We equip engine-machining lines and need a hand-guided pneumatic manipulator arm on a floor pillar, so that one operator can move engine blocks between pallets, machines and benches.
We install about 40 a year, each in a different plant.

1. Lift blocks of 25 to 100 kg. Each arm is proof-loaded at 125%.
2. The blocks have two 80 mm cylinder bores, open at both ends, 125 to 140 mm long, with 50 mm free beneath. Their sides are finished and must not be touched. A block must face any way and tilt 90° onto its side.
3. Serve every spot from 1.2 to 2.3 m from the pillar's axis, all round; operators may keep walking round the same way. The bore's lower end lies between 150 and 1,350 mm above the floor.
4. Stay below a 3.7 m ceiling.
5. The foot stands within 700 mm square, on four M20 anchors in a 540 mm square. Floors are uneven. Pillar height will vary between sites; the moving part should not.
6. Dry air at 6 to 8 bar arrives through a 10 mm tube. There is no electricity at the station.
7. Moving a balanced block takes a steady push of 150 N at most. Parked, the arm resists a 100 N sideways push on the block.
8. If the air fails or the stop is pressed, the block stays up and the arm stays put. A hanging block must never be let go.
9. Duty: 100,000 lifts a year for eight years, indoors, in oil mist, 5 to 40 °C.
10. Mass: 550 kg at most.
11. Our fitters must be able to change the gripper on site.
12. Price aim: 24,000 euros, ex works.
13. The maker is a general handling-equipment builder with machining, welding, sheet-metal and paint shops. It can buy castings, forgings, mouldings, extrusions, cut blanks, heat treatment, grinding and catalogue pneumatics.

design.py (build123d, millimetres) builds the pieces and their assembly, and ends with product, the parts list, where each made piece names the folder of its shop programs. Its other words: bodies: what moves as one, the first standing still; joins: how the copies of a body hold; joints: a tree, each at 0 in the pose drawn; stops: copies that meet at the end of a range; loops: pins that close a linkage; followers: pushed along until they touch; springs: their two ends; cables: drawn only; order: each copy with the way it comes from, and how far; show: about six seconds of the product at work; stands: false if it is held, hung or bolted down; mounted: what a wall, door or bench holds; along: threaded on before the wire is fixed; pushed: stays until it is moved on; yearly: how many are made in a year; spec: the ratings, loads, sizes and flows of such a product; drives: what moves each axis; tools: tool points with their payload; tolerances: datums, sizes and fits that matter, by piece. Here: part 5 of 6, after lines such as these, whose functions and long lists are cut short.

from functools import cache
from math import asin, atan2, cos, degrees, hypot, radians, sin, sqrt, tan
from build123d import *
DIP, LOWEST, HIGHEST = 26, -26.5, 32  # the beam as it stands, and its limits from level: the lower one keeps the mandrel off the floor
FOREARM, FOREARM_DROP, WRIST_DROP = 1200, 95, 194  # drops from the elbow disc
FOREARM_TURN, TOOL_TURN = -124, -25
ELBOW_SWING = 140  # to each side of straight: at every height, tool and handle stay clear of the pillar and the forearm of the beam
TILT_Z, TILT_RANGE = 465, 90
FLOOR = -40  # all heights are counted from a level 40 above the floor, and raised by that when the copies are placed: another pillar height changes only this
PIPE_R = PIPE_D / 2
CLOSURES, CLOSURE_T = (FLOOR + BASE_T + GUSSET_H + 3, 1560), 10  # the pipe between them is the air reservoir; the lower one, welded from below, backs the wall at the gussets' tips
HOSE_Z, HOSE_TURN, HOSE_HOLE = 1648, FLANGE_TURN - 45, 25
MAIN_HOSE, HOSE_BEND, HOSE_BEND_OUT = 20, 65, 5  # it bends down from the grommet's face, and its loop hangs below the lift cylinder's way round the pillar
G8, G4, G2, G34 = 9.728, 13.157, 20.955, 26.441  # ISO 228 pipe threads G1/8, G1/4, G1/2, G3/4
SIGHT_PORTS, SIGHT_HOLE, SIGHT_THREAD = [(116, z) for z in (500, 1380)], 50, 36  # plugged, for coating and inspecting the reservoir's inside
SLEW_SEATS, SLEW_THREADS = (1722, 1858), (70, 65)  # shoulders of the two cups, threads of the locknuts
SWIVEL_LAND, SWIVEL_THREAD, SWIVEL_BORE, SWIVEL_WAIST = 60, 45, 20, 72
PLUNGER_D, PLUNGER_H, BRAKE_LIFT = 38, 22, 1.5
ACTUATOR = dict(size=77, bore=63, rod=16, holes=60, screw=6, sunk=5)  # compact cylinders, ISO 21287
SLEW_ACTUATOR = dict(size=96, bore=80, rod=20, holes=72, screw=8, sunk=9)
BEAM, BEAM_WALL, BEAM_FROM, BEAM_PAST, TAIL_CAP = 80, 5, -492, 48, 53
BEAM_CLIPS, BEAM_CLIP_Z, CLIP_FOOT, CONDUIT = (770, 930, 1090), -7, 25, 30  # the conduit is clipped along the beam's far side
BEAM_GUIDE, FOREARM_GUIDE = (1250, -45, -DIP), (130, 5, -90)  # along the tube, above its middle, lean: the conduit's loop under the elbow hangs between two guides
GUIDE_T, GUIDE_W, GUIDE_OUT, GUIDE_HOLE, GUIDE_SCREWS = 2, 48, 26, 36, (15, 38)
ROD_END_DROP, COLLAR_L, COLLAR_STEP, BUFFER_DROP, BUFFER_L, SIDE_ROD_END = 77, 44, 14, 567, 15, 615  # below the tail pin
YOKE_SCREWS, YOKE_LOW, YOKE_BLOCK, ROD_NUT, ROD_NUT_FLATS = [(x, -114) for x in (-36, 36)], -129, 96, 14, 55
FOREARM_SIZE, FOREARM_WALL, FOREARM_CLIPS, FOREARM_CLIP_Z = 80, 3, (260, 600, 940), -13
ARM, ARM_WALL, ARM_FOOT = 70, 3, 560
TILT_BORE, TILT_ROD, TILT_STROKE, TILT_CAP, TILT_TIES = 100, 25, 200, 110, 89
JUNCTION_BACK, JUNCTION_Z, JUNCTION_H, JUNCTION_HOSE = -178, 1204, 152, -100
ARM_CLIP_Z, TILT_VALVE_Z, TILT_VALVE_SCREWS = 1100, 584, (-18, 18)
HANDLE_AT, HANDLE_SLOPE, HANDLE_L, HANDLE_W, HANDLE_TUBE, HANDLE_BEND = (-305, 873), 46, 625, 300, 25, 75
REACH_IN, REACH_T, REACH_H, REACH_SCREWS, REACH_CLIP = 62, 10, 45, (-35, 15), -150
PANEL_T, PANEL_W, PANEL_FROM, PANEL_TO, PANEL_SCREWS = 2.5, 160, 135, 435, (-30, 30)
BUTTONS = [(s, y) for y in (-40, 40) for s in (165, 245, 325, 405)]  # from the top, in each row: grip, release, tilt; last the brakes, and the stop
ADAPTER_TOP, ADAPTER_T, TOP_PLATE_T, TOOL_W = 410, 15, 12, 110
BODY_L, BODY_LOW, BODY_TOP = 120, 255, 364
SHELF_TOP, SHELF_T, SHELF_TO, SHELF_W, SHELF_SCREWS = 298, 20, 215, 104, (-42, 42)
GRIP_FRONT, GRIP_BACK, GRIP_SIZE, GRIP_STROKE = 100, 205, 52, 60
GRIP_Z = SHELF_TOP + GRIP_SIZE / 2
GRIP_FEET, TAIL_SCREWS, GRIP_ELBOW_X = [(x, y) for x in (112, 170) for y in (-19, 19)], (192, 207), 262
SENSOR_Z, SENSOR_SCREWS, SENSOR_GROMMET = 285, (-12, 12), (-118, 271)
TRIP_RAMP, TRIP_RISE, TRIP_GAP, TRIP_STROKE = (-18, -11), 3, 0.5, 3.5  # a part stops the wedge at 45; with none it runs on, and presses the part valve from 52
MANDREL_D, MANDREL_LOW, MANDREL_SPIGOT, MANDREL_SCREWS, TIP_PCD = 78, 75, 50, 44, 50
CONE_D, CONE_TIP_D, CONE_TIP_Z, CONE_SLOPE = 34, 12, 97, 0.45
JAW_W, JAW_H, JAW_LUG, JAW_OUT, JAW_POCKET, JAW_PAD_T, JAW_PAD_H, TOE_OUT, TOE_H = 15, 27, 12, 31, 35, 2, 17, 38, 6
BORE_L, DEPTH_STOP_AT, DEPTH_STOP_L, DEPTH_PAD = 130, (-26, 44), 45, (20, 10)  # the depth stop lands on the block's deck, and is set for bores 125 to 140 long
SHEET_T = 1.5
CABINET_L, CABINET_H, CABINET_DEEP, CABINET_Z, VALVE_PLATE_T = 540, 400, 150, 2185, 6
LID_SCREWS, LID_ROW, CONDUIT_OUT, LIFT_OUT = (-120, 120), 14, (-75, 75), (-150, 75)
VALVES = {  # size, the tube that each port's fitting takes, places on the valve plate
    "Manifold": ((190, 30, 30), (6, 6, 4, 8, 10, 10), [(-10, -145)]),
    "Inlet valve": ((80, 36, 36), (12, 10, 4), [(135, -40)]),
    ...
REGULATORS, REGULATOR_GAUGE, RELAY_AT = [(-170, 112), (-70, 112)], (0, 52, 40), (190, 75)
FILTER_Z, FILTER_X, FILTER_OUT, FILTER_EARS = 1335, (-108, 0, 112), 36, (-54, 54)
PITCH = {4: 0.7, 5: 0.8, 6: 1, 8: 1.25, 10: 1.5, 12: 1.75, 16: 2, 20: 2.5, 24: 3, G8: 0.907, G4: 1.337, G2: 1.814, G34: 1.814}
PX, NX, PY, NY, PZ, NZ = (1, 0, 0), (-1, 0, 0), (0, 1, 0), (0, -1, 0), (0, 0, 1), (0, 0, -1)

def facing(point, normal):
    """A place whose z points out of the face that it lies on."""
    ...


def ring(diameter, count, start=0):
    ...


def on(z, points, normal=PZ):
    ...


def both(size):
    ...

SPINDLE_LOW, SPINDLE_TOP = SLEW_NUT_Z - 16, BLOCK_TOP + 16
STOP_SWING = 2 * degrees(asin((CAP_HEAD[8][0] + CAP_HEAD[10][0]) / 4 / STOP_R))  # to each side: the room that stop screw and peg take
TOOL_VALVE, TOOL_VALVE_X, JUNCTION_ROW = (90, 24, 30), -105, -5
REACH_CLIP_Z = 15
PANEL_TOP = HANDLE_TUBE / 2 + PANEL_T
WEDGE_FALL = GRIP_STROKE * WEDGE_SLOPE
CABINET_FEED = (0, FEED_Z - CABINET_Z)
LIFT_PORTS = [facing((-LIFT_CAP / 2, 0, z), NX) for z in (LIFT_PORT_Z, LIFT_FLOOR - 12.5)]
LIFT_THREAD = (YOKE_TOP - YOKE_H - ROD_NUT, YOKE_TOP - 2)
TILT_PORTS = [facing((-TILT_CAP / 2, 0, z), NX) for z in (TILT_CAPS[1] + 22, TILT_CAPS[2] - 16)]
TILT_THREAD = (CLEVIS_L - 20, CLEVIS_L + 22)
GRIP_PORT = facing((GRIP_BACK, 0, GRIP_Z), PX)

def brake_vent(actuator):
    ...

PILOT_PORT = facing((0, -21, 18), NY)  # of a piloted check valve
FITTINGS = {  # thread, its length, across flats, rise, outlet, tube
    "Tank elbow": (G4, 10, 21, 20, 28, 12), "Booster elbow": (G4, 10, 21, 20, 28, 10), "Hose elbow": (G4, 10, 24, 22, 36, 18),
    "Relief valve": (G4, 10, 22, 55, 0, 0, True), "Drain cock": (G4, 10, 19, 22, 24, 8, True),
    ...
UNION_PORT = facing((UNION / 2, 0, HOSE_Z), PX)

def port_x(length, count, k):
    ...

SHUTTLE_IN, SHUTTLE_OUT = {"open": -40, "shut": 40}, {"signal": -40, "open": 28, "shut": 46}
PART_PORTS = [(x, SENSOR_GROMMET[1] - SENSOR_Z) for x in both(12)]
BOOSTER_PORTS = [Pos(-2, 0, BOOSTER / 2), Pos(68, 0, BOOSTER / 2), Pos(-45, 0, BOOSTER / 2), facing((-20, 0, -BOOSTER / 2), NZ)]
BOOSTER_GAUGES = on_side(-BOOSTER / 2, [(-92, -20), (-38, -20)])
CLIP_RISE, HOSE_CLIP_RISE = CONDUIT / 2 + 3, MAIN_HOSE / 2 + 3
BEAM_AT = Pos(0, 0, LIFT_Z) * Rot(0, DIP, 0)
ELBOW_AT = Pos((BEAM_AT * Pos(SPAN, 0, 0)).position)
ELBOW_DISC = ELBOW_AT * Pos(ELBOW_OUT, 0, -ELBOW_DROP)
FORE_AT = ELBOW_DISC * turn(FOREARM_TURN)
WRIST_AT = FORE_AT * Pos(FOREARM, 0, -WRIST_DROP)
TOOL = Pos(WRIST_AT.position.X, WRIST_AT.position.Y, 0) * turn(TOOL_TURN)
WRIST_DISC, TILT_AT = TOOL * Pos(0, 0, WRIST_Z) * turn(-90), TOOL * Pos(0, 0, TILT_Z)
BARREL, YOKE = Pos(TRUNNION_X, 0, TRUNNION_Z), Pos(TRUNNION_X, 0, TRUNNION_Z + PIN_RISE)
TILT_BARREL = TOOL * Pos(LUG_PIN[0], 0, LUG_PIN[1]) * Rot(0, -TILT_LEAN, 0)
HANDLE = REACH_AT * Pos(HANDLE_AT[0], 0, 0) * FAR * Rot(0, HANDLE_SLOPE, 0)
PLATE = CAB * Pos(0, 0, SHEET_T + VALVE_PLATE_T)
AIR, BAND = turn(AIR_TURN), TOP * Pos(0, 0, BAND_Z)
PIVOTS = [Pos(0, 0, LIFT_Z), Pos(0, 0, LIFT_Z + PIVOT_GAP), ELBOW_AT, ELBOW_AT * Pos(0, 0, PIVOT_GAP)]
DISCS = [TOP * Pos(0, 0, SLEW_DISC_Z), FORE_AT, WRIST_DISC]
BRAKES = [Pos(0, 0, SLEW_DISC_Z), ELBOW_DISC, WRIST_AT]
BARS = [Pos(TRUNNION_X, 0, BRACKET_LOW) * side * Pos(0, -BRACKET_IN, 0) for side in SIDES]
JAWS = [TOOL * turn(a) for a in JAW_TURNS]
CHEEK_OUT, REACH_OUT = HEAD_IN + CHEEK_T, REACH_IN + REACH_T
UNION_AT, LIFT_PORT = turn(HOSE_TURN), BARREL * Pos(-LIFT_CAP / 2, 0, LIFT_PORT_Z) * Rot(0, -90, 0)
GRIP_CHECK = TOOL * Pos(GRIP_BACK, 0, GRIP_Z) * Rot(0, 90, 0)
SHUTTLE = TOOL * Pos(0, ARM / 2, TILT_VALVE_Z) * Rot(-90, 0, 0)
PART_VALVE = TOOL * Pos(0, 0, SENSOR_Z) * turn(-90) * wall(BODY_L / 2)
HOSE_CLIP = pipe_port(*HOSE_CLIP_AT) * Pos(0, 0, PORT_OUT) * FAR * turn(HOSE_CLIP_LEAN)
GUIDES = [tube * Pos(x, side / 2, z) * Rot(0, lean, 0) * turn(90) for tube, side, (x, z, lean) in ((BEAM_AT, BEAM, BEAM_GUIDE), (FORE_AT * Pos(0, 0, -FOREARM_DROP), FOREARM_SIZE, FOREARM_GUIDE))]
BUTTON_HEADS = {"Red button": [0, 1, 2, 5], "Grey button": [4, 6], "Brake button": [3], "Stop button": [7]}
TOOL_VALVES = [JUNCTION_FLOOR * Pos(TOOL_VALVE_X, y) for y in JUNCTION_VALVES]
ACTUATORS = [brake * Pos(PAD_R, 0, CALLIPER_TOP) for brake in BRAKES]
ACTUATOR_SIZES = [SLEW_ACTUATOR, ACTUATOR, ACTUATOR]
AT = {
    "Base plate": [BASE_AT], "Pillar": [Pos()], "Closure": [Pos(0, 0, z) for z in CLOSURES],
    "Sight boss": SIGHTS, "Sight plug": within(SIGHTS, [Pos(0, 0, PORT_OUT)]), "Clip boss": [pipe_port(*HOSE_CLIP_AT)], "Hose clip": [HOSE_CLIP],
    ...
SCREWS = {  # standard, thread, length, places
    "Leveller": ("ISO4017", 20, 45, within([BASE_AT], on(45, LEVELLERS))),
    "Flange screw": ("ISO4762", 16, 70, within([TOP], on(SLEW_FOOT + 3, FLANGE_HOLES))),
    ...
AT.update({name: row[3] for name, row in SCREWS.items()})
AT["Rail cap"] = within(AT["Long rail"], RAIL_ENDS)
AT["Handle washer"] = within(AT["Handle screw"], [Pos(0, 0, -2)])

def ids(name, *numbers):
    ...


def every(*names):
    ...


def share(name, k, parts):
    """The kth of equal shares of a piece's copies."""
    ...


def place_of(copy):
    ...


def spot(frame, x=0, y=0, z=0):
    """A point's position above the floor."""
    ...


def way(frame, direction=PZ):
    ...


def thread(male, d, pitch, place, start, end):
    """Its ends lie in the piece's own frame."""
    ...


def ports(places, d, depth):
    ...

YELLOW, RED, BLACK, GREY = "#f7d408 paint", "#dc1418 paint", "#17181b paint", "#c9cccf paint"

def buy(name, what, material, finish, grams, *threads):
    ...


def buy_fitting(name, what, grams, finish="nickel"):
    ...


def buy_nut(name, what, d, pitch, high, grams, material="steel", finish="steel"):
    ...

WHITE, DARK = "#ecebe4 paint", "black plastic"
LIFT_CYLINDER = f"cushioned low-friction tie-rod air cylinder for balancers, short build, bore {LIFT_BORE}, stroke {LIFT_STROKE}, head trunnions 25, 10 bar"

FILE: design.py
TILT_CYLINDER = f"cushioned tie-rod air cylinder, bore {TILT_BORE}, stroke {TILT_STROKE}, narrow rear clevis for a 20 pin, 10 bar"
GRIP_CYLINDER, BRAKE_CYLINDER = "compact air cylinder, bore 40, stroke 60, 10 bar", "compact air cylinder, bore 63, stroke 5, 10 bar"
SLEW_BRAKE_CYLINDER = "compact air cylinder, bore 80, stroke 5, 10 bar"
FILTER_GROUP, BOOSTER_UNIT = "filter-regulator, shut-off valve and mist separator G1/2, 10 bar", "air pressure booster 2:1, G1/4, 10 bar"
buy("Pivot screw", "countersunk socket screw DIN 7991 M16x40", "steel", "blackened steel", 70, thread(True, 16, 2, Pos(), -9, -40))
for name in ("Handle washer", "Stop washer"):
    buy(name, "wide washer ISO 7093 M8", "steel", "zinc steel", 6)
for name in ("Head dowel", "Elbow dowel"):
    buy(name, "hardened pull dowel ISO 8735 8x24, with a vent flat", "bearing steel 100Cr6", "blackened steel", 9)
buy("Wedge pin", "hardened dowel pin ISO 8734 12x30", "bearing steel 100Cr6", "steel", 26)
buy("Rivet nut", "blind rivet nut M5, flush head", "steel", "zinc steel", 2, thread(False, 5, PITCH[5], Pos(), 0, -11))
buy("Slew cup", "taper roller bearing 32015", "bearing steel 100Cr6", "steel", 300)
buy("Slew cone", "taper roller bearing 32015", "bearing steel 100Cr6", "steel", 610)
buy("Swivel cup", "taper roller bearing 32010", "bearing steel 100Cr6", "steel", 120)
buy("Swivel cone", "taper roller bearing 32010", "bearing steel 100Cr6", "steel", 250)
buy("Pivot outer ring", "sealed double-row ball bearing 4208-2RS", "bearing steel 100Cr6", "steel", 340)
buy("Pivot inner ring", "sealed double-row ball bearing 4208-2RS", "bearing steel 100Cr6", "steel", 160)
buy("Slew seal", "radial lip seal 90x115x10", "rubber NBR", "black rubber", 55)
buy("Swivel seal", "radial lip seal 60x80x8", "rubber NBR", "black rubber", 25)
buy_nut("Slew locknut", "self-locking shaft nut with nylon insert GUK, M70x2", 70, 2, 14, 250)
buy_nut("Head locknut", "self-locking shaft nut KMK 13, M65x2", SLEW_THREADS[1], 2, 14, 220)
buy_nut("Swivel locknut", "self-locking shaft nut with nylon insert GUK, M45x1.5", SWIVEL_THREAD, 1.5, 13, 130)
buy_nut("Lift rod nut", "piston rod nut M36x2", 36, 2, ROD_NUT, 175, finish="blackened steel")
buy_nut("Hose gland nut", "gland locknut M25x1.5", 25, 1.5, 6, 4, "PA6", DARK)
buy_nut("Conduit gland nut", "gland locknut M40x1.5", 40, 1.5, 6, 8, "PA6", DARK)
buy("Hose gland", "hose gland M25x1.5", "PA6", DARK, 18, thread(True, 25, 1.5, Pos(), 0, -10))
buy("Conduit gland", "conduit gland M40x1.5", "PA6", DARK, 35, thread(True, 40, 1.5, Pos(), 0, -10))
for name in ("Tail bush", "Crank bush"):
    buy(name, "flanged sintered bronze bush 25x32x20", "sintered bronze", "bronze", 50)
buy("Trunnion bush", "sintered bronze bush 25x30x20", "sintered bronze", "bronze", 30)
buy("Clevis bush", "wrapped bronze bush 16x18x20", "phosphor bronze", "bronze", 9)
buy("Lug bush", "wrapped bronze bush 20x23x25", "phosphor bronze", "bronze", 21)
buy("Rear pin", "clevis pin 20x75 with groove and locking flat", "steel", "zinc steel", 210)
buy("Rear clip", "E-clip DIN 6799 15", "spring steel", "blackened steel", 4)
buy("Disc spring", "crest-to-crest wave spring 19x14, free 7, 20 N at 4", "spring steel", "steel", 1)
buy("Sight plug", "screw plug DIN 908 M36x2 with bonded seal", "steel", YELLOW, 160, thread(True, SIGHT_THREAD, 2, Pos(), 0, -16))
buy("Grease nipple", "grease nipple DIN 71412 M6", "steel", "zinc steel", 3, thread(True, 6, 1, Pos(), 0, -5.5))
buy("Depth stop", f"thrust screw M8x{DEPTH_STOP_L} with a 20 nylon pad", "steel", "blackened steel", 24, thread(True, 8, PITCH[8], Pos(), DEPTH_PAD[1], DEPTH_PAD[1] + DEPTH_STOP_L))
for name in ("Moving pad", "Fixed pad"):
    buy(name, "friction lining puck 36x8, asbestos-free", "friction lining", "#3a332c plastic", 16)
buy("Lift barrel", LIFT_CYLINDER, "aluminium", "aluminium", 10500, *ports(LIFT_PORTS, G2, 16))
buy("Lift rod", LIFT_CYLINDER, "steel", "blackened steel", 6000, thread(True, 36, 2, Pos(), *LIFT_THREAD))
buy("Tilt barrel", TILT_CYLINDER, "aluminium", "aluminium", 4200, *ports(TILT_PORTS, G2, 14))
buy("Tilt rod", TILT_CYLINDER, "steel", "chrome", 1700, thread(True, 20, 1.5, Pos(), *TILT_THREAD))
buy("Grip barrel", GRIP_CYLINDER, "aluminium", "#8d9094 paint", 420, *ports([GRIP_PORT], G4, 12), *ports(on(SHELF_TOP, GRIP_FEET, NZ), 6, 12))
buy("Grip rod", GRIP_CYLINDER, "steel", "chrome", 190, thread(True, 10, 1.5, Pos(), 0, -10))
buy("Brake barrel", BRAKE_CYLINDER, "aluminium", "aluminium", 620, *ports([brake_vent(ACTUATOR)], G4, 6))
buy("Brake rod", BRAKE_CYLINDER, "steel", "chrome", 280, thread(True, 10, 1.5, Pos(), 0, -14))
buy("Slew brake barrel", SLEW_BRAKE_CYLINDER, "aluminium", "aluminium", 1000, *ports([brake_vent(SLEW_ACTUATOR)], G4, 6))
buy("Slew brake rod", SLEW_BRAKE_CYLINDER, "steel", "chrome", 450, thread(True, 10, 1.5, Pos(), 0, -14))
buy("Rod end", "rod end SI 20, M20x1.5", "steel", "zinc steel", 400, thread(False, 20, 1.5, Pos(), -ROD_END_DROP, 36 - ROD_END_DROP))
buy("Lift buffer", "polyurethane spring 40x20x15, 90 Shore A", "TPU", "black rubber", 17)
buy("Top buffer", "polyurethane spring 42x24.5x22, 90 Shore A", "TPU", "black rubber", 24)
buy("Elbow buffer", "polyurethane stud buffer 25x30, M6, 90 Shore A", "TPU", "black rubber", 24, thread(True, 6, 1, Pos(), 0, -10))
buy("Bumper", "rubber stud buffer 20x35, M6", "rubber NBR", "black rubber", 18, thread(True, 6, 1, Pos(), 0, -10))
buy("Union rotor", "rotary union G3/4, one passage, 10 bar", "steel", "steel", 150, thread(True, G34, PITCH[G34], Pos(), SPINDLE_LOW, SPINDLE_LOW + 15))
buy("Union body", "rotary union G3/4, one passage, 10 bar", "brass", "brass", 650, *ports([UNION_PORT], G2, 10))
buy("Lift nipple", "double nipple G1/2", "brass", "nickel", 130, thread(True, G2, PITCH[G2], Pos(), 0, -12), thread(True, G2, PITCH[G2], Pos(), 42, 54))
buy("Lift check valve", "hose-break valve G1/2, 10 bar", "aluminium", BLACK, 170, *ports([Pos(0, 0, 78), facing((0, 0, 0), NZ)], G2, 15))
buy_fitting("Tank elbow", "push-in elbow G1/4 for 12 tube", 55)
buy_fitting("Hose elbow", "hose elbow G1/4 with ferrule for 18 hose", 80)
buy_fitting("Booster elbow", "push-in elbow G1/4 for 10 tube", 45)
buy_fitting("Relief valve", "safety valve G1/4, 10 bar", 90, "brass")
buy_fitting("Drain cock", "lockable drain and blow-down ball valve G1/4", 70, "brass")
buy_fitting("Union fitting", "hose fitting G1/2 with ferrule for 20 hose", 60)
buy_fitting("Spindle elbow", "long push-in elbow G3/4 for 12 tube", 150)
buy_fitting("Lift elbow", "long hose elbow G1/2 with ferrule for 18 hose", 220)
buy_fitting("Lift silencer", "exhaust throttle with silencer G1/2", 90)
buy_fitting("Brake silencer", "flat silencer G1/4", 15, "blackened steel")
buy_fitting("Upper tilt regulator", "long flow regulator with piloted check valve G1/2 for 8 tube", 210)
buy_fitting("Lower tilt regulator", "flow regulator with piloted check valve G1/2 for 8 tube", 150)
buy_fitting("Filter elbow", "hose elbow G1/2 with ferrule for 20 hose", 130)
buy_fitting("Booster fitting", "non-return valve G1/4 with ferrule for 20 hose", 110)
buy_fitting("Blue elbow", "plastic push-in elbow G1/4 for 12 tube", 30, "#3f8fd6 plastic")
buy("Conduit clip", "conduit clip 30", "PA6", DARK, 8)
buy("Hose clip", "rubber-lined steel P-clip DIN 3016, 20 x 12", "steel", "black rubber", 12)
buy("Pillar grommet", "grommet 25/20", "rubber EPDM", "white rubber", 5)
buy("Guide grommet", "grommet 36/30", "rubber EPDM", "black rubber", 8)
buy("Bundle grommet", "grommet 32/26", "rubber EPDM", "black rubber", 7)
for name in ("Junction grommet", "Nose grommet"):
    buy(name, "grommet 20/14", "rubber EPDM", "black rubber", 3)
buy("Feed grommet", "grommet 20/14, long", "rubber EPDM", "black rubber", 4)
buy("Grip sleeve", "handle sleeve 38 for 25 square tube", "rubber EPDM", "black rubber", 170)
buy("Rail cap", "end cap for 40x40 profile", "PA6", DARK, 6)
buy("Tie mount", "self-adhesive cable tie mount 20x20", "PA6", "#8a3a34 plastic", 1)
buy("Tube plug", "tube plug 25x25", "LDPE", "white plastic", 5)
buy("Red button", "spring-return mushroom button head 22 mm, red", "ABS", "#b3161c plastic", 25, thread(True, 22, 1, Pos(), 0, -16))
buy("Grey button", "spring-return mushroom button head 22 mm, grey", "ABS", "#77797a plastic", 25, thread(True, 22, 1, Pos(), 0, -16))
buy("Brake button", "push-push latching mushroom button head 22 mm, red", "ABS", "#b3161c plastic", 30, thread(True, 22, 1, Pos(), 0, -16))
buy("Stop button", "emergency stop head 22 mm, ISO 13850, latching, turn to release", "ABS", "#d0161c plastic", 40, thread(True, 22, 1, Pos(), 0, -16))
buy("Button valve", "3/2 air valve for a 22 mm button, normally closed", "PA6", DARK, 60, thread(False, 22, 1, Pos(), 0, 18))
buy("Stop valve", "3/2 air valve for a 22 mm button, normally open", "PA6", DARK, 60, thread(False, 22, 1, Pos(), 0, 18))
buy("Tilt valve", "5/3 air-piloted valve G1/8, spring-centred, vented in the middle", "aluminium", "aluminium", 170)
buy("Tool valve", "5/2 impulse air valve G1/8", "aluminium", "aluminium", 150)
buy("Grip shuttle", "twin flow regulator with pressure threshold sensor", "aluminium", "aluminium", 330)
buy("Grip check valve", "piloted check valve G1/4", "aluminium", "aluminium", 150, thread(True, G4, PITCH[G4], Pos(), 0, -9), *ports([facing((-15, 0, GRIP_ELBOW_X - GRIP_BACK), NX)], G4, 10))
for name, material, grams in (("Part valve", "aluminium", 60), ("Part plunger", "steel", 10)):
    buy(name, "3/2 plunger air valve, normally open, spring return", material, material, grams)
buy("Manifold", "air manifold, six ports", "aluminium", "aluminium", 260)
buy("Inlet valve", "non-return valve with supply sensing and alarm whistle", "aluminium", "aluminium", 200)
buy("Selector valve", "3/2 air-piloted selector valve G1/4", "aluminium", "aluminium", 210)
buy("Blocking valve", "air-piloted blocking valve G1/2, spring-closed, with ferrule for 18 hose and two taps on the cylinder's side", "aluminium", "aluminium", 300)

buy("Dump valve", "3/2 air-piloted soft-start and dump valve G1/4, normally closed", "aluminium", "aluminium", 240)
buy("Lowering valve", "2/2 air-piloted valve G1/8, normally closed, with a 3 mm throttle", "aluminium", "aluminium", 110)
buy("Load sensor", "pressure threshold valve, snap-acting within 0.03 bar, normally open, set to shut above 3.1 bar", "aluminium", "aluminium", 90)
buy("Brake valve", "3/2 air-piloted valve G1/8, normally closed", "aluminium", "aluminium", 90)
buy("Logic valve", "pneumatic logic valve (and, not, yes or timer)", "PA6", "#2f5fa8 plastic", 55)
buy("Regulator", "precision pressure regulator G1/4, 0 to 8 bar", "aluminium", GREY, 350, *ports([Pos(*REGULATOR_GAUGE)], G8, 9))
buy("Relay", "high-flow pressure relay 1:1, G1/2", "aluminium", GREY, 620)
buy("Filter group", FILTER_GROUP, "aluminium", WHITE, 1900, *ports([facing((FILTER_X[0] - 36, 0, 0), NX), facing((FILTER_X[2] + 46, 0, 0), PX)], G2, 12),
    *ports([facing((FILTER_X[0], -34, 0), NY), facing((FILTER_X[1], -28, 0), NY)], G8, 9), thread(False, 42, 1.5, Pos(FILTER_X[2], 0), -72, -60))
buy("Regulator knob", FILTER_GROUP, "ABS", "#aeb0ad plastic", 20)
buy("Shut-off knob", FILTER_GROUP, "ABS", "#c8141c plastic", 30)
buy("Filter drain", FILTER_GROUP, "ABS", DARK, 15)
buy("Separator bowl", FILTER_GROUP, "PC", "#2c2b2a plastic", 90, thread(True, 42, 1.5, Pos(), 0, 11))
buy("Booster", BOOSTER_UNIT, "aluminium", "#8d9094 paint", 3900, *ports(BOOSTER_PORTS, G4, 10), *ports(BOOSTER_GAUGES, G8, 9))
buy("Booster knob", BOOSTER_UNIT, "ABS", DARK, 25)
buy("Gauge", "pressure gauge 50, G1/8, 0 to 10 bar", "steel", BLACK, 80, thread(True, G8, PITCH[G8], Pos(), 0, -8))
buy("Dial", "pressure gauge 50, G1/8, 0 to 10 bar", "aluminium", "white paint", 8)


def brake_own(k, name):
    """The slew has a larger calliper, spring and actuator than elbow and wrist."""
    return share(name, k - 1, 2) if k else ids(f"Slew {name.lower()}")


def brake_parts(k):
    shared = [copy for name in ("Brake jaw", "Jaw bolt", "Jaw nut", "Fixed pad", "Brake silencer") for copy in share(name, k, 3)]
    return shared + [copy for name in ("Calliper", "Calliper screw", "Brake spring", "Brake barrel", "Actuator screw") for copy in brake_own(k, name)]


def disc_parts(k):
    return [copy for name in ("Brake disc", "Disc spring", "Disc bobbin", "Disc screw", "Disc nut") for copy in share(name, k, 3)]


def housing_parts(k):
    return [copy for name in ("Pivot shim", "Pivot housing", "Pivot outer ring", "Pivot housing screw") for copy in share(name, k, 2)]


def pin_parts(*pivots):
    return [copy for k in pivots for name in ("Pivot pin", "Pivot inner ring", "Pivot washer", "Pivot screw") for copy in share(name, k, 4)]


def swivel_parts(k):
    return [copy for name in ("Swivel cup", "Swivel seal", "Swivel cap", "Cap screw", "Brake packer") for copy in share(name, k, 2)]


CABINET_NUTS, JUNCTION_NUTS, PANEL_NUTS = ids("Clinch nut")[:4], ids("Clinch nut")[4:6], ids("Clinch nut")[6:]
ARM_RIVETS, HANDLE_RIVETS = ids("Rivet nut")[3:8], ids("Rivet nut")[8:10]
FOREARM_RIVETS, BEAM_RIVETS = ids("Rivet nut", 1, 2, 3, 16, 17), ids("Rivet nut")[10:15]
BEAM_CLIP_PARTS = [*ids("Conduit clip", 6, 7, 8), "Conduit guide-1", *ids("Clip screw", 6, 7, 8), *ids("Guide screw", 1, 2), "Guide grommet-1"]
FOREARM_CLIP_PARTS = [*ids("Conduit clip", 1, 2, 3), "Conduit guide-2", *ids("Clip screw", 1, 2, 3), *ids("Guide screw", 3, 4), "Guide grommet-2"]
BODIES = {
    "pillar": ids("Base plate"),
    "head": [*every("Slew spindle", "Slew cone", "Slew locknut", "Head locknut", "Union rotor", "Spindle elbow", "Head block", "Head cheek", "Far head cheek", "Head skirt", "Head dowel",
                    "Head tie", "Cheek screw", "Tie screw", "Bracket root", "Bracket plate", "Far bracket plate", "Bracket tie", "Doubler", "Root screw", "Bracket screw", "Doubler screw",
                    "Trunnion bar", "Trunnion bush", "Bar screw", "Long rail", "Short rail", "Rail cap", "Cabinet", "Cabinet lid", "Valve plate", "Feed grommet", "Hose gland",
                    "Hose gland nut", "Conduit gland", "Conduit gland nut", *VALVES, "Regulator", "Relay", "Cabinet screw", "Valve screw", "Lid screw"), *ids("Gauge", 5, 6), *ids("Dial", 5, 6),
             *CABINET_NUTS, *housing_parts(0), *brake_parts(0)],
    "beam": [*every("Beam", "Beam boss", "Tail boss", "Tail bush", "Tail cap"), *BEAM_RIVETS, *BEAM_CLIP_PARTS, *pin_parts(0, 2)],
    "link": [*every("Link", "Head eye", "Elbow eye", "Link spacer", "Eye screw"), *pin_parts(1, 3)],
    "lift barrel": every("Lift barrel", "Lift nipple", "Lift check valve", "Lift elbow", "Lift silencer"),
    "lift rod": every("Lift rod", "Lift rod nut", "Yoke block", "Nut keeper", "Keeper screw", "Yoke plate", "Yoke screw", "Tail pin", "Yoke spacer", "Rod end", "Rod end washer", "Rod end screw", "Side rod",
                      "Stop collar", "Top buffer", "Lift buffer", "Buffer washer", "Buffer nut"),
    "elbow": [*every("Elbow cheek", "Far elbow cheek", "Elbow block", "Elbow dowel", "Elbow screw", "Elbow sole", "Seal cover", "Seal cover screw"), *housing_parts(1), *swivel_parts(0), *brake_parts(1)],
    "forearm": [*every("Elbow spindle", "Elbow hub", "Hub flange", "Forearm", "Forearm strap", "Wrist block", "Elbow stop", "Elbow buffer", "Elbow stop screw", "Stop peg"),
                *ids("Swivel cone", 1, 2), *ids("Swivel locknut", 1, 3), *FOREARM_RIVETS,
                *FOREARM_CLIP_PARTS, *disc_parts(1), *swivel_parts(1), *brake_parts(2)],
    "drop arm": [*every("Wrist spindle", "Wrist screw", "Arm flange", "Drop arm", "Arm foot", "Fork plate", "Lug pad", "Cylinder lug", "Lug bush", "Tilt pin", "Tilt washer", "Tilt screw", "Tilt guard", "Rear guard",
                        "Guard screw", "Junction base", "Junction cover", "Junction grommet", "Bundle grommet", "Valve nut", "Junction screw", "Junction cover screw", "Tilt valve", "Tool valve", "Tool valve screw", "Grip shuttle",
                        "Shuttle screw", "Handle saddle", "Handle clamp", "Clamp screw", "Handle arm", "Handle arm screw", "Handle block", "Handle spacer", "Handle frame", "Handle screw",
                        "Handle washer", "Crush tube", "Grip sleeve", "Tube plug", "Button panel", "Panel screw", "Panel end screw", "Button box", "Tie mount", "Box screw", *BUTTON_HEADS, "Button valve", "Stop valve"),
                 *ids("Swivel cone", 3, 4), "Swivel locknut-2", *ids("Conduit clip", 4, 5), *ids("Clip screw", 4, 5), *disc_parts(2),
                 *ARM_RIVETS, *HANDLE_RIVETS, *JUNCTION_NUTS, *PANEL_NUTS],
    "wrist stop": every("Stop slide", "Stop screw", "Stop washer", "Stop nut"),
    "tilt barrel": every("Tilt barrel", "Upper tilt regulator", "Lower tilt regulator", "Rear pin", "Rear clip"),
    "tilt rod": every("Tilt rod", "Clevis", "Clevis nut", "Clevis pin", "Clevis clip"),
    "gripper": [*every("Crank", "Crank hub", "Crank bush", "Adapter", "Top plate", "Tool dowel", "Tool post", "Tool screw", "Thrust strip", "Strip screw", "Bumper", "Gripper body", "Face plate",
                       "Face screw", "Shelf", "Shelf screw", "Mandrel", "Mandrel screw", "Mandrel tip", "Tip screw", "Jaw spring", "Grip barrel", "Grip cylinder screw", "Grip check valve",
                       "Part valve", "Part valve screw", "Nose cover", "Nose grommet", "Valve cover", "Tool cover screw", "Clevis bush", "Depth stop", "Depth stop nut", "Grease nipple"), "Blue elbow-1"],
    "wedge": every("Wedge", "Grip rod"),
    "part plunger": ids("Part plunger"),
    "cone": every("Cone rod", "Wedge pin"),
    **{f"jaw {n}": [f"Jaw-{n}", f"Jaw pad-{n}"] for n in (1, 2, 3)},
    **{f"plunger {n}": [f"Plunger-{n}", f"Moving pad-{n}", *brake_own(n - 1, "Brake rod")] for n in (1, 2, 3)},
}


def joined(kind, these, those):
    return [[a, b, kind] for a, b in zip(these, those * len(these) if len(those) == 1 else those)]


# The welds are MIG fillets. The reservoir's are full-penetration seams; it is then tested with water at 15 bar, and lined with epoxy through its sight bosses.
# The link's seams are full-penetration too. The hub flange goes on once forearm and straps are welded all round, and is welded from above.
# The end screws of all pins and the piston rods' threads go in with thread locker.
JOINS = [
    *joined("weld", every("Base plate", "Closure", "Port boss", "Sight boss", "Clip boss", "Gusset", "Rib", "Pillar flange"), ["Pillar-1"]),
    *joined("weld", ids("Gusset"), ["Base plate-1"]), *joined("weld", ids("Rib"), ["Pillar flange-1"]), ["Service saddle-1", "Band-1", "weld"],
    *joined("weld", every("Bracket plate", "Far bracket plate"), ["Bracket root-1"]), *joined("weld", every("Beam boss", "Tail boss", "Tail cap"), ["Beam-1"]),
    *joined("weld", every("Head eye", "Elbow eye"), ["Link-1"]), *joined("weld", every("Hub flange", "Forearm", "Forearm strap"), ["Elbow hub-1"]),
    *joined("weld", every("Wrist block", "Forearm strap"), ["Forearm-1"]),
    *joined("weld", every("Arm flange", "Arm foot", "Lug pad"), ["Drop arm-1"]), ["Cylinder lug-1", "Lug pad-1", "weld"], *joined("weld", ids("Fork plate"), ["Arm foot-1"]),
    *joined("weld", every("Crank hub", "Adapter"), ["Crank-1"]),
    *joined("press", every("Slew cup", "Slew seal"), ["Slew housing-1"]), *joined("press", ids("Top buffer"), ids("Side rod")),
    *joined("press", ids("Pivot outer ring"), ids("Pivot housing")), *joined("press", ids("Head dowel"), ["Head block-1"]),
    *joined("press", [*ids("Elbow dowel"), *ids("Swivel cup", 1, 2)], ["Elbow block-1"]), ["Swivel seal-1", "Seal cover-1", "press"],
    *joined("press", [*ids("Swivel cup", 3, 4), "Swivel seal-2"], ["Wrist block-1"]),
    ["Elbow hub-1", "Elbow spindle-1", "press"], *joined("press", BEAM_RIVETS, ["Beam-1"]), *joined("press", ids("Guide grommet"), ids("Conduit guide")),
    *joined("press", ids("Tail bush"), ["Tail boss-1"]), *joined("press", ids("Crank bush"), ["Crank hub-1"]), *joined("press", ids("Trunnion bush"), ids("Trunnion bar")),
    *joined("press", every("Lug bush", "Clevis bush"), ["Cylinder lug-1", "Crank-1"]), *joined("snap", every("Rear clip", "Clevis clip"), every("Rear pin", "Clevis pin")),
    *joined("press", ids("Tool dowel"), ["Top plate-1"]), ["Wedge pin-1", "Cone rod-1", "press"], *joined("press", CABINET_NUTS, ["Cabinet-1"]),
    *joined("press", [*JUNCTION_NUTS, *every("Valve nut", "Bundle grommet")], ["Junction base-1"]), *joined("press", PANEL_NUTS, ["Button panel-1"]), ["Nose grommet-1", "Nose cover-1", "press"],
    *joined("press", FOREARM_RIVETS, ["Forearm-1"]), *joined("press", ARM_RIVETS, ["Drop arm-1"]), *joined("press", HANDLE_RIVETS, ["Handle frame-1"]),
    *joined("press", every("Grip sleeve", "Tube plug"), ["Handle frame-1"]), ["Pillar grommet-1", "Pillar-1", "press"], ["Junction grommet-1", "Junction cover-1", "press"],
    *joined("press", ids("Feed grommet"), every("Valve plate", "Far head cheek")), *joined("press", ids("Rail cap"), ["Long rail-1"]), ["Tie mount-1", "Button box-1", "glue"],
    *joined("clamp", ids("Band"), ["Pillar-1"]), *joined("clamp", every("Handle saddle", "Handle clamp"), ["Drop arm-1"]),
    *joined("glue", ids("Moving pad"), ids("Plunger")), *joined("glue", ids("Fixed pad"), ids("Brake jaw")), *joined("glue", ids("Jaw pad"), ids("Jaw")),
    *joined("press", every("Regulator knob", "Shut-off knob", "Filter drain"), ["Filter group-1"]), ["Booster knob-1", "Booster-1", "press"], *joined("press", ids("Dial"), ids("Gauge")),
]

ELBOW_RANGE = [end - FOREARM_TURN for end in (-ELBOW_SWING, ELBOW_SWING)]
WRIST_RANGE = [end - (90 + TOOL_TURN - FOREARM_TURN) for end in (0, 360)]  # one whole turn: more would wind up the conduit
CARRIERS = ("head", "elbow", "forearm")


def joint(name, kind, on_body, moves, frame, axis, **more):
    return {"name": name, "type": kind, "on": on_body, "moves": moves, "at": spot(frame), "axis": way(frame, axis), **more}


JOINTS = [
    joint("slew", "hinge", "pillar", "head", BRAKES[0], PZ, holds_by=["Moving pad-1", "Brake disc-1"]),
    joint("lift", "hinge", "head", "beam", PIVOTS[0], NY, range=[LOWEST + DIP, HIGHEST + DIP]),
    joint("link pivot", "hinge", "head", "link", PIVOTS[1], NY),
    joint("elbow pivot", "hinge", "beam", "elbow", PIVOTS[2], NY),
    joint("trunnion", "hinge", "head", "lift barrel", BARREL, NY),
    joint("lift stroke", "slide", "lift barrel", "lift rod", BARREL, PZ),
    joint("elbow", "hinge", "elbow", "forearm", ELBOW_DISC, PZ, range=ELBOW_RANGE, holds_by=["Moving pad-2", "Brake disc-2"]),
    joint("wrist", "hinge", "forearm", "drop arm", WRIST_AT, PZ, range=WRIST_RANGE, holds_by=["Moving pad-3", "Brake disc-3"]),
    joint("wrist stop", "hinge", "drop arm", "wrist stop", DISCS[2], PZ, range=[-STOP_SWING, STOP_SWING]),
    joint("tilt", "hinge", "drop arm", "gripper", TILT_AT, NY, range=[0, TILT_RANGE]),
    joint("tilt clevis", "hinge", "drop arm", "tilt barrel", TILT_BARREL, NY),
    joint("tilt stroke", "slide", "tilt barrel", "tilt rod", TILT_BARREL, NZ),
    joint("grip", "slide", "gripper", "wedge", TOOL * Pos(0, 0, GRIP_Z), NX, range=[0, GRIP_STROKE]),
    joint("part valve", "slide", "gripper", "part plunger", AT["Part plunger"][0], NZ, range=[0, TRIP_STROKE]),
    joint("cone", "slide", "gripper", "cone", TOOL * Pos(0, 0, BODY_LOW), NZ),
    *[joint(f"jaw {n}", "slide", "gripper", f"jaw {n}", frame * Pos(JAW_OUT, 0, MANDREL_LOW + JAW_H / 2), PX, range=[0, WEDGE_FALL * CONE_SLOPE]) for n, frame in enumerate(JAWS, 1)],
    *[joint(f"{name} brake", "slide", CARRIERS[k], f"plunger {k + 1}", AT["Plunger"][k], PZ, range=[0, BRAKE_LIFT]) for k, name in enumerate(("slew", "elbow", "wrist"))],
]


def hose(d, finish, *legs):
    """Each leg: a body, a frame and points in it. A point with six numbers has its direction; the others point on from the last to the next."""
    points = [(body, frame, p) for body, frame, *run in legs for p in run]
    spots = [Vector(spot(frame, *p[:3])) for _, frame, p in points]
    through = []
    for k, (body, frame, p) in enumerate(points):
        ahead = way(frame, p[3:]) if len(p) > 3 else list(((spots[k + 1] - spots[k]).normalized() + (spots[k] - spots[k - 1]).normalized()).normalized())
        through.append([body, list(spots[k]), ahead])
    return {"d": d, "finish": finish, "through": through}


def mouth(body, copy, leaving):
    """The leg that ends in a fitting's outlet."""
    _, _, _, rise, outlet = (*FITTINGS[copy.rpartition("-")[0]], 0)[:5]
    k = 1 if leaving else -1
    return body, place_of(copy), (outlet, 0, rise, k, 0, 0) if outlet else (0, 0, rise, 0, 0, k)


def inside_mouth(copy):
    _, frame, (x, y, z, dx, dy, dz) = mouth("", copy, False)
    return spot(frame, x + 3 * dx, y, z + 3 * dz)


def valve_port(name, k, copy=0):
    (length, _, high), tubes, places = VALVES[name]
    return places[copy][0] + port_x(length, len(tubes), k), places[copy][1], high + 10


def logic_port(name, k):
    """Ports 0 and 1 are the inputs, 2 the output."""
    return valve_port("Logic valve", k, LOGIC.index(name))


def jumper(d, start, end, top=110):
    """A tube in the cabinet, from one port up and over to another."""
    ends = [p if len(p) > 3 else (*p, 0, 0, k) for p, k in ((start, 1), (end, -1))]
    return hose(d, TUBE, ("head", PLATE, ends[0], ((start[0] + end[0]) / 2, (start[1] + end[1]) / 2, top), ends[1]))


def regulator_port(n, k, leaving):
    return REGULATORS[n][0] + both(28)[k], REGULATORS[n][1] - 36, 36, 0, -1 if leaving else 1, 0


def relay_port(k):
    return RELAY_AT[0], RELAY_AT[1] + 26 * (k - 1), 66


def tool_port(n, k, leaving=True):
    return "drop arm", TOOL_VALVES[n], (port_x(TOOL_VALVE[0], 3, k), 0, TOOL_VALVE[2] + 10, *(PZ if leaving else NZ))


def tool_pilot(n, side):
    x = side * (TOOL_VALVE[0] / 2 + 6)
    return "drop arm", TOOL_VALVES[n], (x - side * 10, 0, 52), (x + side * 11, 0, 28, *NZ), (x, 0, 10, -side, 0, 0)


def bundle(k, leaving=True):
    """The way of the kth of six tubes through the grommet in the back of the valve box, and its bend down from there."""
    x, z = ring(17, 6)[k]
    way_out = [(TOOL_VALVE_X + x, ARM / 2, JUNCTION_Z + z, *(PY if leaving else NY)), (TOOL_VALVE_X + 2 * x, 82 + z, JUNCTION_Z - 50)]
    return "drop arm", TOOL, *way_out[::1 if leaving else -1]


def cross_pilot(name, *points):
    """The tube that opens a tilt port's check valve when the other port has air."""
    return hose(4, HOSE, ("tilt barrel", TOOL, *points), ("tilt barrel", AT[name][0] * PILOT_PORT, (0, 0, 22), (0, 0, 0, *NZ)))


def shuttle_port(x, side, leaving):
    return "drop arm", SHUTTLE, (x, side * 41, 20, 0, side if leaving else -side, 0)


def button_port(n, k, leaving):
    """Port 0 is the output, 1 the supply."""
    return "drop arm", HANDLE, (BUTTONS[n][0] + both(20)[k], BUTTONS[n][1], PANEL_TOP - PANEL_T - 58, *(NZ if leaving else PZ))


def part_port(k, leaving):
    """The part valve's port, and the way to it through the nose cover's grommet."""
    x, z = SENSOR_GROMMET[0], SENSOR_GROMMET[1] + both(5)[k]
    legs = [("gripper", PART_VALVE, (*PART_PORTS[k], 28, *(PZ if leaving else NZ))), ("gripper", TOOL, (x, TOOL_W / 2, z, *(PY if leaving else NY))), ("gripper", TOOL, (x + 25, 84, z + 60))]
    return legs[::1 if leaving else -1]


def brake_port(k):
    return CARRIERS[k], ACTUATORS[k], (0, ACTUATOR_SIZES[k]["size"] / 2 + 14, 18, 0, -1, 0)


WORLD, HOSE, TUBE = Pos(), "black rubber", "#2f7fb8 plastic"
CLIP_X, CLIP_Y, CLIP_Z = FOREARM_CLIPS, FOREARM_SIZE / 2 + CLIP_RISE + 0.1, FOREARM_CLIP_Z + CLIP_FOOT - FOREARM_DROP
GLAND_AT = (-CABINET_L / 2, CONDUIT_OUT[0], CONDUIT_OUT[1] - SHEET_T - VALVE_PLATE_T)
CONDUIT_IN, CONDUIT_FROM = (*GLAND_AT, *NX), (*GLAND_AT, *PX)
BOX_MOUTH, SLEEVE_END = ("drop arm", HANDLE, (105, 30, -66, 1, -0.3, 0)), ("drop arm", TOOL, (JUNCTION_HOSE, -28, JUNCTION_Z, *PY))
GROMMET_BEND = [("pillar", UNION_AT * Pos(PIPE_R + HOSE_BEND_OUT, 0, HOSE_Z - HOSE_BEND) * Rot(0, angle, 0), (0, 0, HOSE_BEND, *NX)) for angle in (90, 45, 0)]
LOGIC = ["grip", "release", "unload", "float", "settle", "held", "delay", "run"]
# There is no electric supply: all runs on air. From a supply of 6 to 8 bar the booster fills the pillar to 9 (relief at 10); the filter-regulator gives 7.
# Main: booster, filter group, rotary union, spindle, inlet valve, manifold; from there to both regulators, the relay, the dump valve and the stop button.
# Stop: its valve passes air until the button is struck and latches. "run" (and) needs that line and the supply. Only "run" opens the dump valve, which feeds
#   tilt, grip, the seven other buttons and their logic. So a stop or a lost supply vents them all, shuts the lift's air in, and lets the springs brake.
# Lift: the selector passes the no-load (3.0 bar) or the load regulator (5.2 bar for 100 kg; set by its gauge to the block in hand) to the relay's pilot;
#   relay, blocking valve, rod side of the cylinder. The other side breathes through a throttle, which bounds the speed of a rising arm.
#   "float" (not) passes "run" unless release is asked, and "settle" (timer, 1 s) then opens the blocking valve.
# Grip: "grip" (and) needs both of its buttons; a piloted check valve keeps the jaws out. "held" (yes) needs the gripping pressure and an unpressed part valve,
#   and "unload" (not) passes it to the selector until release is asked.
# Release: "release" (and) needs both of its buttons, and opens the lowering valve, through whose throttle the arm sinks at 0.2 m/s. While the block hangs, its weight
#   keeps the cylinder's pressure up and the load sensor shut. Only once it is set down does the sensor pass "release" to "delay" (timer, 0.5 s), which opens the jaws.
# Tilt: it runs only while its button is held. The valve then centres and vents, and the piloted check valves in both ports hold the block at any angle.
# Brakes: the brake valve passes "run" to the three actuators while the latching brake button is in.
# The conduit holds the 8 supply tube, the 6 brake tube and ten 4 signal tubes, 20 across in its bore of 24; a sleeve leads four pilots and "held" to the valve box.
CABLES = [
    hose(10, "#2b6a78 plastic", ("pillar", WORLD, (-150, 700, FLOOR + 5, 0, -1, 0), (-60, 330, 130), (-60, 135, 470), (-150, 60, 630)), ("pillar", AIR, (-205, -105, 760), (-200, -118, 880), (-150, -150, 935)), mouth("pillar", "Booster elbow-1", False)),
    hose(18, HOSE, mouth("pillar", "Hose elbow-2", True), ("pillar", WORLD, (-205, -70, 765), (-170, 45, 712), (-135, 105, 682)), mouth("pillar", "Hose elbow-1", False)),
    hose(12, TUBE, mouth("pillar", "Tank elbow-1", True), ("pillar", WORLD, (143, -20, 715), (85, -125, 758), (15, -185, 785)),
         ("pillar", AIR, (90, -250, 808), (0, -290, 804), (-110, -285, 800), (-215, -235, 818), (-262, -200, 880), (-215, -185, 945), (-110, -205, 974), (-20, -222, 955)), mouth("pillar", "Blue elbow-2", False)),
    hose(20, HOSE, mouth("pillar", "Booster fitting-1", True), ("pillar", AIR, (-28, -175, 1035), (-100, -165, 1115), (-160, -168, 1205)), mouth("pillar", "Filter elbow-1", False)),
    hose(MAIN_HOSE, HOSE, mouth("pillar", "Filter elbow-2", True), ("pillar", WORLD, (35, -258, 1225), (105, -235, 1165), (225, -205, 1135), (345, -185, 1178), (402, -170, 1280), (375, -105, 1355), (255, -30, 1385)),
         ("pillar", HOSE_CLIP, (0, CLIP_FOOT, HOSE_CLIP_RISE + 0.1, *PX)), *GROMMET_BEND, mouth("pillar", "Union fitting-1", False)),
    hose(12, TUBE, mouth("head", "Spindle elbow-1", True), ("head", PLATE, (*CABINET_FEED, 20, *PZ), (62, -42, 100), (*valve_port("Inlet valve", 0), *NZ))),
    jumper(10, valve_port("Inlet valve", 1), valve_port("Manifold", 5)),
    jumper(6, valve_port("Manifold", 0), regulator_port(0, 0, False), 85), jumper(6, valve_port("Manifold", 1), regulator_port(1, 0, False), 95),
    jumper(6, regulator_port(0, 1, True), valve_port("Selector valve", 0), 125), jumper(6, regulator_port(1, 1, True), valve_port("Selector valve", 1), 105),
    jumper(6, valve_port("Selector valve", 3), relay_port(2)), jumper(10, valve_port("Manifold", 4), relay_port(1), 125),
    jumper(10, relay_port(0), valve_port("Blocking valve", 3)),
    jumper(6, valve_port("Blocking valve", 0), valve_port("Lowering valve", 0), 80), jumper(6, valve_port("Lowering valve", 2), relay_port(0), 125),
    jumper(8, valve_port("Manifold", 3), valve_port("Dump valve", 0), 100), jumper(8, valve_port("Dump valve", 2), CONDUIT_IN, 95),
    *[jumper(4, start, end, 72 + 5 * (k % 4)) for k, (start, end) in enumerate([
        (valve_port("Manifold", 2), CONDUIT_IN), (CONDUIT_FROM, logic_port("run", 1)), (valve_port("Inlet valve", 2), logic_port("run", 0)),
        (logic_port("run", 2), valve_port("Dump valve", 1)), (logic_port("run", 2), valve_port("Brake valve", 0)), (CONDUIT_FROM, valve_port("Brake valve", 1)),
        (logic_port("run", 2), logic_port("float", 0)), (logic_port("release", 2), logic_port("float", 1)),
        (logic_port("float", 2), logic_port("settle", 0)), (logic_port("float", 2), logic_port("settle", 1)), (logic_port("settle", 2), valve_port("Blocking valve", 4)),
        (CONDUIT_FROM, logic_port("grip", 0)), (CONDUIT_FROM, logic_port("grip", 1)), (logic_port("grip", 2), CONDUIT_IN),
        (valve_port("Dump valve", 3), logic_port("held", 0)), (CONDUIT_FROM, logic_port("held", 1)),
        (logic_port("held", 2), logic_port("unload", 0)), (logic_port("release", 2), logic_port("unload", 1)), (logic_port("unload", 2), valve_port("Selector valve", 2)),
        (CONDUIT_FROM, logic_port("release", 0)), (CONDUIT_FROM, logic_port("release", 1)), (logic_port("release", 2), valve_port("Lowering valve", 1)),
        (logic_port("release", 2), valve_port("Load sensor", 0)), (valve_port("Blocking valve", 1), valve_port("Load sensor", 1)),
        (valve_port("Dump valve", 3), logic_port("delay", 0)), (valve_port("Load sensor", 2), logic_port("delay", 1)), (logic_port("delay", 2), CONDUIT_IN)])],
    jumper(6, valve_port("Brake valve", 2), CONDUIT_IN, 85),
    hose(18, HOSE, ("head", PLATE, (*valve_port("Blocking valve", 2), *PZ), (215, -138, 92), (CABINET_L / 2 - 8, LIFT_OUT[0], GLAND_AT[2], *PX), (CABINET_L / 2 + 26, LIFT_OUT[0], GLAND_AT[2], *PX)),
         ("head", WORLD, (-360, 185, 1975), (-410, 150, 1885), (-500, 110, 1812), (-610, 70, 1738)), ("lift barrel", WORLD, (-664, 45, 1660), (-645, 20, 1612), (-612, 0, 1680), (-626, 0, 1770)), mouth("lift barrel", "Lift elbow-1", False)),
    hose(CONDUIT, HOSE, ("head", PLATE, (*GLAND_AT, *NX), (GLAND_AT[0] - 28, *GLAND_AT[1:], *NX)), ("head", WORLD, (378, 185, 2045), (364, 165, 1905), (405, 140, 1825)),
         ("beam", WORLD, (485, 110, 1805), (538, 84, 1850), (552, 64, 1915), (600, 60, 1988)),
         ("beam", BEAM_AT, *[(x, BEAM / 2 + CLIP_RISE + 0.1, BEAM_CLIP_Z + CLIP_FOOT, *PX) for x in (*BEAM_CLIPS, BEAM_CLIPS[-1] + 60)]),
         ("beam", GUIDES[0], (GUIDE_OUT, 0, 0, *NZ)), ("beam", WORLD, (1106, 80, 1500)), ("elbow", WORLD, (1112, 80, 1360), (1180, 65, 1265), (1370, 15, 1222)),
         ("forearm", FORE_AT, (-20, 30, -275), (20, 76, -150), (FOREARM_GUIDE[0], FOREARM_SIZE / 2 + GUIDE_OUT, FOREARM_GUIDE[1] - FOREARM_DROP, *PX), *[(x, CLIP_Y, CLIP_Z, *PX) for x in CLIP_X]),
         ("forearm", TOOL, (90, 60, 1466), (112, -60, 1458), (172, -145, 1385)),
         ("drop arm", TOOL, (241, -150, 1265), (308, -120, 1120), (298, -92, 1032), (236, -72, 1000), (159, -58, 1035), (85, -54, 1086), (0, -ARM / 2 - CLIP_RISE - 0.1, ARM_CLIP_Z, *NX),
          (-58, -68, 1075), (-70, -85, 1025), (-32, -93, 972), (-2, -95, 926), (-36, -93, 878), (REACH_CLIP, -REACH_OUT - CLIP_RISE - 0.1, HANDLE_AT[1] + REACH_CLIP_Z - CLIP_FOOT, *NX), (-240, -88, 850)),
         ("drop arm", HANDLE, (35, 62, -58), (105, 30, -66, 1, -0.3, 0))),
    *[hose(4, HOSE, BOX_MOUTH, ("drop arm", HANDLE, ((105 + s) / 2 - 10, (30 + y) / 2, -96)), button_port(n, 0, False)) for n, (s, y) in enumerate(BUTTONS)],
    *[hose(4, TUBE, BOX_MOUTH if n in (0, 4, *BUTTON_HEADS["Stop button"]) else button_port(n - 1, 1, True), ("drop arm", HANDLE, (s - 30, y, -78)), button_port(n, 1, False)) for n, (s, y) in enumerate(BUTTONS)],
    hose(14, HOSE, ("drop arm", TOOL, (85, -54, 1086, 0.5, 0.5, 0.7), (100, -35, 1125), (65, -62, 1165), (-10, -72, 1190), (-75, -68, 1203), (JUNCTION_HOSE, -ARM / 2 - 4, JUNCTION_Z, *PY)), SLEEVE_END),
    hose(8, HOSE, ("drop arm", TOOL, (85, -54, 1086, 0.3, 1, 0), (80, 30, 1086), (20, 86, 1090), (-55, 92, 1112)), bundle(0, False), tool_port(0, 1, False)),
    hose(6, TUBE, tool_port(0, 1), ("drop arm", TOOL, (TOOL_VALVE_X - 15, -24, JUNCTION_Z)), tool_port(1, 1, False)),
    *[hose(4, TUBE, SLEEVE_END, tool_pilot(n, side)) for n in (0, 1) for side in (-1, 1)],
    hose(8, HOSE, tool_port(0, 0), bundle(4), ("drop arm", TOOL, (-125, 76, 1000), (-190, 78, 925)), ("tilt barrel", TOOL, (-270, 35, 925)), mouth("tilt barrel", "Upper tilt regulator-1", False)),
    hose(8, HOSE, tool_port(0, 2), bundle(5), ("drop arm", TOOL, (-105, 84, 930), (-150, 92, 820)), ("tilt barrel", TOOL, (-220, 70, 745)), mouth("tilt barrel", "Lower tilt regulator-1", False)),
    cross_pilot("Upper tilt regulator", (-220, 70, 745, -0.5, -0.2, 0.8), (-240, 45, 825), (-255, 46, 950)),
    cross_pilot("Lower tilt regulator", (-270, 35, 925, 0, 0.3, -1), (-250, 30, 840), (-222, 6, 785)),
    hose(6, HOSE, tool_port(1, 0), bundle(2), ("drop arm", TOOL, (-70, 84, 900), (-45, 62, 740)), shuttle_port(SHUTTLE_IN["open"], -1, False)),

    hose(6, HOSE, tool_port(1, 2), bundle(1), ("drop arm", TOOL, (-40, 84, 900), (15, 62, 740)), shuttle_port(SHUTTLE_IN["shut"], -1, False)),
    hose(12, HOSE, shuttle_port(SHUTTLE_OUT["shut"], 1, True), ("drop arm", TOOL, (62, 68, 484), (110, 70, 446)), ("gripper", TOOL, (215, 8, 385)), mouth("gripper", "Blue elbow-1", False)),
    hose(8, HOSE, shuttle_port(SHUTTLE_OUT["open"], 1, True), ("drop arm", TOOL, (45, 72, 474), (100, 76, 436)), ("gripper", TOOL, (150, 72, 385), (135, 72, GRIP_Z + 12), (GRIP_FRONT + 8, GRIP_SIZE / 2 + 12, GRIP_Z, *NY))),
    hose(4, HOSE, ("gripper", GRIP_CHECK, (0, 24, 30, *PY)), ("gripper", TOOL, (200, 42, GRIP_Z), (140, 54, GRIP_Z), (GRIP_FRONT + 8, GRIP_SIZE / 2 + 12, GRIP_Z, *NY))),
    hose(4, HOSE, shuttle_port(SHUTTLE_OUT["signal"], 1, True), ("drop arm", TOOL, (-30, 115, 520), (-25, 130, 440)), *part_port(1, False)),
    hose(4, HOSE, *part_port(0, True), ("drop arm", TOOL, (-58, 80, 470), (-62, 66, 740), (-80, 84, 900)), bundle(3, False), ("drop arm", TOOL, (JUNCTION_HOSE, -28, JUNCTION_Z, *NY))),
    hose(6, HOSE, ("head", PLATE, CONDUIT_IN, (GLAND_AT[0] - 28, *GLAND_AT[1:], *NX)), ("head", WORLD, (325, 150, 2070), (270, 95, 2025), (185, 85, 2005)), brake_port(0)),
    hose(14, HOSE, ("beam", WORLD, (1105, 72, 1682, 1, 0.3, -0.3)), ("elbow", ELBOW_AT, (-100, 108, 12), (80, 120, 0), (260, 115, -2)), brake_port(1)),
    hose(6, HOSE, ("forearm", FORE_AT, (CLIP_X[2] + 60, CLIP_Y, CLIP_Z, 1, 0.2, 0.3), (FOREARM + 40, 75, -50), (FOREARM + 135, 92, -85)), brake_port(2)),
]


def put(these, direction=None, travel=0):
    these = ids(these) if isinstance(these, str) and these in AT else [these] if isinstance(these, str) else these
    return [{"put": these, **({"from": list(direction), "travel": travel} if direction else {})}]


def fit(*these, travel=0, along=PZ):
    """Steps that bring copies in along their own axis, those of one direction together."""
    steps = []
    for item in these:
        ways = {}
        for copy in ids(item) if isinstance(item, str) and item in AT else [item] if isinstance(item, str) else item:
            name = copy.rpartition("-")[0]
            ways.setdefault(tuple(round(v, 6) for v in way(place_of(copy), along)), []).append(copy)
        steps += [step for direction, batch in ways.items() for step in put(batch, direction, travel or (SCREWS[name][2] + 10 if name in SCREWS else 40))]
    return steps


def singly(these, travel=0):
    return fit(*these, travel=travel)


def group(name, steps, direction, travel):
    return [{"group": name, "steps": steps}, *put(f"@{name}", direction, travel)]


def pivot_steps(k):
    steps = put(f"Pivot pin-{k + 1}", NY, 170)
    for n in (2 * k + 1, 2 * k + 2):
        out, inward = (way(place_of(f"Pivot housing-{n}"), direction) for direction in (PZ, NZ))
        steps += put(f"Link spacer-{n - k - 1}", out, 60) if k % 2 else []
        steps += group(f"pivot bearing {n}", put(f"Pivot housing-{n}") + put([f"Pivot outer ring-{n}", f"Pivot inner ring-{n}"], inward, 25) + put(f"Pivot shim-{n}", inward, 25), out, 40)
    return steps + fit(*(share(name, k, 4) for name in ("Pivot housing screw", "Pivot washer", "Pivot screw")))


def disc_steps(k):
    return [*fit(share("Disc spring", k, 3), travel=10), *put(f"Brake disc-{k + 1}", PZ, 240), *fit(share("Disc bobbin", k, 3), travel=14), *fit(share("Disc screw", k, 3)),
            *singly(share("Disc nut", k, 3), 18)]


def brake_steps(k):
    n, out = k + 1, way(BRAKES[k], PX)
    calliper = put(brake_own(k, "Calliper")) + (fit("Stop peg") if k == 2 else [])
    piston_unit = [*put(brake_own(k, "Brake barrel") + brake_own(k, "Brake rod")), *fit(f"Brake silencer-{n}"), *put(brake_own(k, "Brake spring"), NZ, 70),
                   *put(f"Plunger-{n}", NZ, 20), *put(f"Moving pad-{n}", NZ, 10)]
    return [*(put(f"Brake packer-{k}", out, 30) if k else []), *group(f"calliper {n}", calliper, out, 130), *fit(brake_own(k, "Calliper screw"), travel=225),
            *group(f"brake jaw {n}", put(f"Brake jaw-{n}") + put(f"Fixed pad-{n}", PZ, 10), NZ, 15), *fit(share("Jaw bolt", k, 3)), *fit(share("Jaw nut", k, 3), travel=18),
            *group(f"brake actuator {n}", piston_unit, PZ, 85), *fit(brake_own(k, "Actuator screw"))]


def limiter_steps(n):
    steps = [*put(f"Trunnion bar-{n}"), *fit(f"Trunnion bush-{n}", along=NZ), *put(f"Side rod-{n}", PZ, 120), *put(f"Top buffer-{n}", PZ, 110),
             *put(f"Stop collar-{n}", PZ, 100), *put(f"Rod end-{n}", PZ, 40),
             *fit(f"Buffer washer-{2 * n - 1}", f"Lift buffer-{n}", f"Buffer washer-{2 * n}", f"Buffer nut-{n}", travel=55)]
    return group(f"limiter {n}", steps, way(BARS[n - 1], NY), 30)


def clip_steps(parts, direction):
    return put(parts[:4], direction, 20) + put(parts[4:-1], direction, 22) + fit(parts[-1], travel=8)


def bearing(kind, n, direction, travel=60):
    return put([f"{kind} cup-{n}", f"{kind} cone-{n}"], direction, travel)


ALONG, FORWARD, TX, TY = way(BEAM_AT, PX), way(FORE_AT, PX), way(TOOL, PX), way(TOOL, PY)
BACK, FRONT, FACING = way(TOOL, NX), way(TOOL, NY), way(AIR, NY)
ORDER = [
    *put("Base plate"), *group("reservoir", [*put("Pillar"), *put("Closure-1", NZ, CLOSURES[0] - FLOOR), *put("Closure-2", PZ, 150), *fit("Port boss", "Sight boss", "Clip boss")], PZ, 20),
    *fit("Gusset", along=PX), *put("Pillar flange", PZ, 20), *fit("Rib", along=PX),
    *fit("Leveller nut", "Leveller", "Sight plug", "Hose elbow-1", "Tank elbow", "Relief valve", "Drain cock", "Pillar grommet"),
    *group("slew unit", [
        *put("Slew housing"), *put("Slew flange", NZ, 90), *fit("Housing screw"), *bearing("Slew", 2, PZ), *fit("Slew seal"), *put("Slew spindle", PZ, 240), *bearing("Slew", 1, NZ),
        *fit("Slew locknut"), *put(every("Union rotor", "Union body"), NZ, 40), *put("Slew cover", NZ, 70), *fit("Cover screw", "Union fitting"), *disc_steps(0)], PZ, 150),
    *singly(ids("Flange washer"), 10), *singly(ids("Flange screw")), *fit("Hand cover", along=PX), *fit("Hand cover screw"),
    *put("Head block", PZ, 180), *fit("Head locknut", "Spindle elbow", "Head skirt", "Head cheek", "Far head cheek", "Cheek screw", "Head dowel"),
    *group("bracket", put("Bracket root") + fit("Bracket plate", "Far bracket plate"), NX, 30),
    *put("Bracket tie-2", PZ, 80), *fit("Root screw"), *put("Bracket tie-1", PZ, 80), *fit("Bracket screw"), *put("Doubler", PZ, 80), *fit("Doubler screw"), *brake_steps(0),
    *group("beam", [*put("Beam"), *put("Beam boss", NY, 110), *put("Tail boss", NY, 100), *put("Tail cap", way(BEAM_AT, NX), 20), *fit("Tail bush", BEAM_RIVETS)], PZ, 340),
    *pivot_steps(0), *clip_steps(BEAM_CLIP_PARTS, PY),
    *group("link", [*put("Link"), *put("Head eye", way(BEAM_AT, NX), 40), *put("Elbow eye", ALONG, 40)], PZ, 160), *pivot_steps(1), *fit("Eye screw"),
    *put("Head tie", PZ, 40), *fit("Tie screw"),
    *group("elbow", [
        *put("Elbow block"), *bearing("Swivel", 1, NZ), *bearing("Swivel", 2, PZ), *put("Elbow sole", NZ, 20), *group("seal cover", put("Seal cover") + fit("Swivel seal-1"), NZ, 20),
        *fit("Seal cover screw", "Elbow cheek", "Far elbow cheek", "Elbow screw", "Elbow dowel")], ALONG, 200), *pivot_steps(2), *pivot_steps(3),
    *group("lift cylinder", [
        *put(every("Lift barrel", "Lift rod")), *fit("Lift nipple", "Lift check valve", "Lift elbow", "Lift silencer"), *put("Lift rod nut", PZ, 60), *put("Yoke block", PZ, 45),
        *put("Nut keeper", NX, 30), *fit("Keeper screw")], NZ, 450),
    *fit("Yoke plate", "Yoke screw"), *put("Tail pin", NY, 220), *fit("Yoke spacer", travel=75), *limiter_steps(1), *limiter_steps(2),
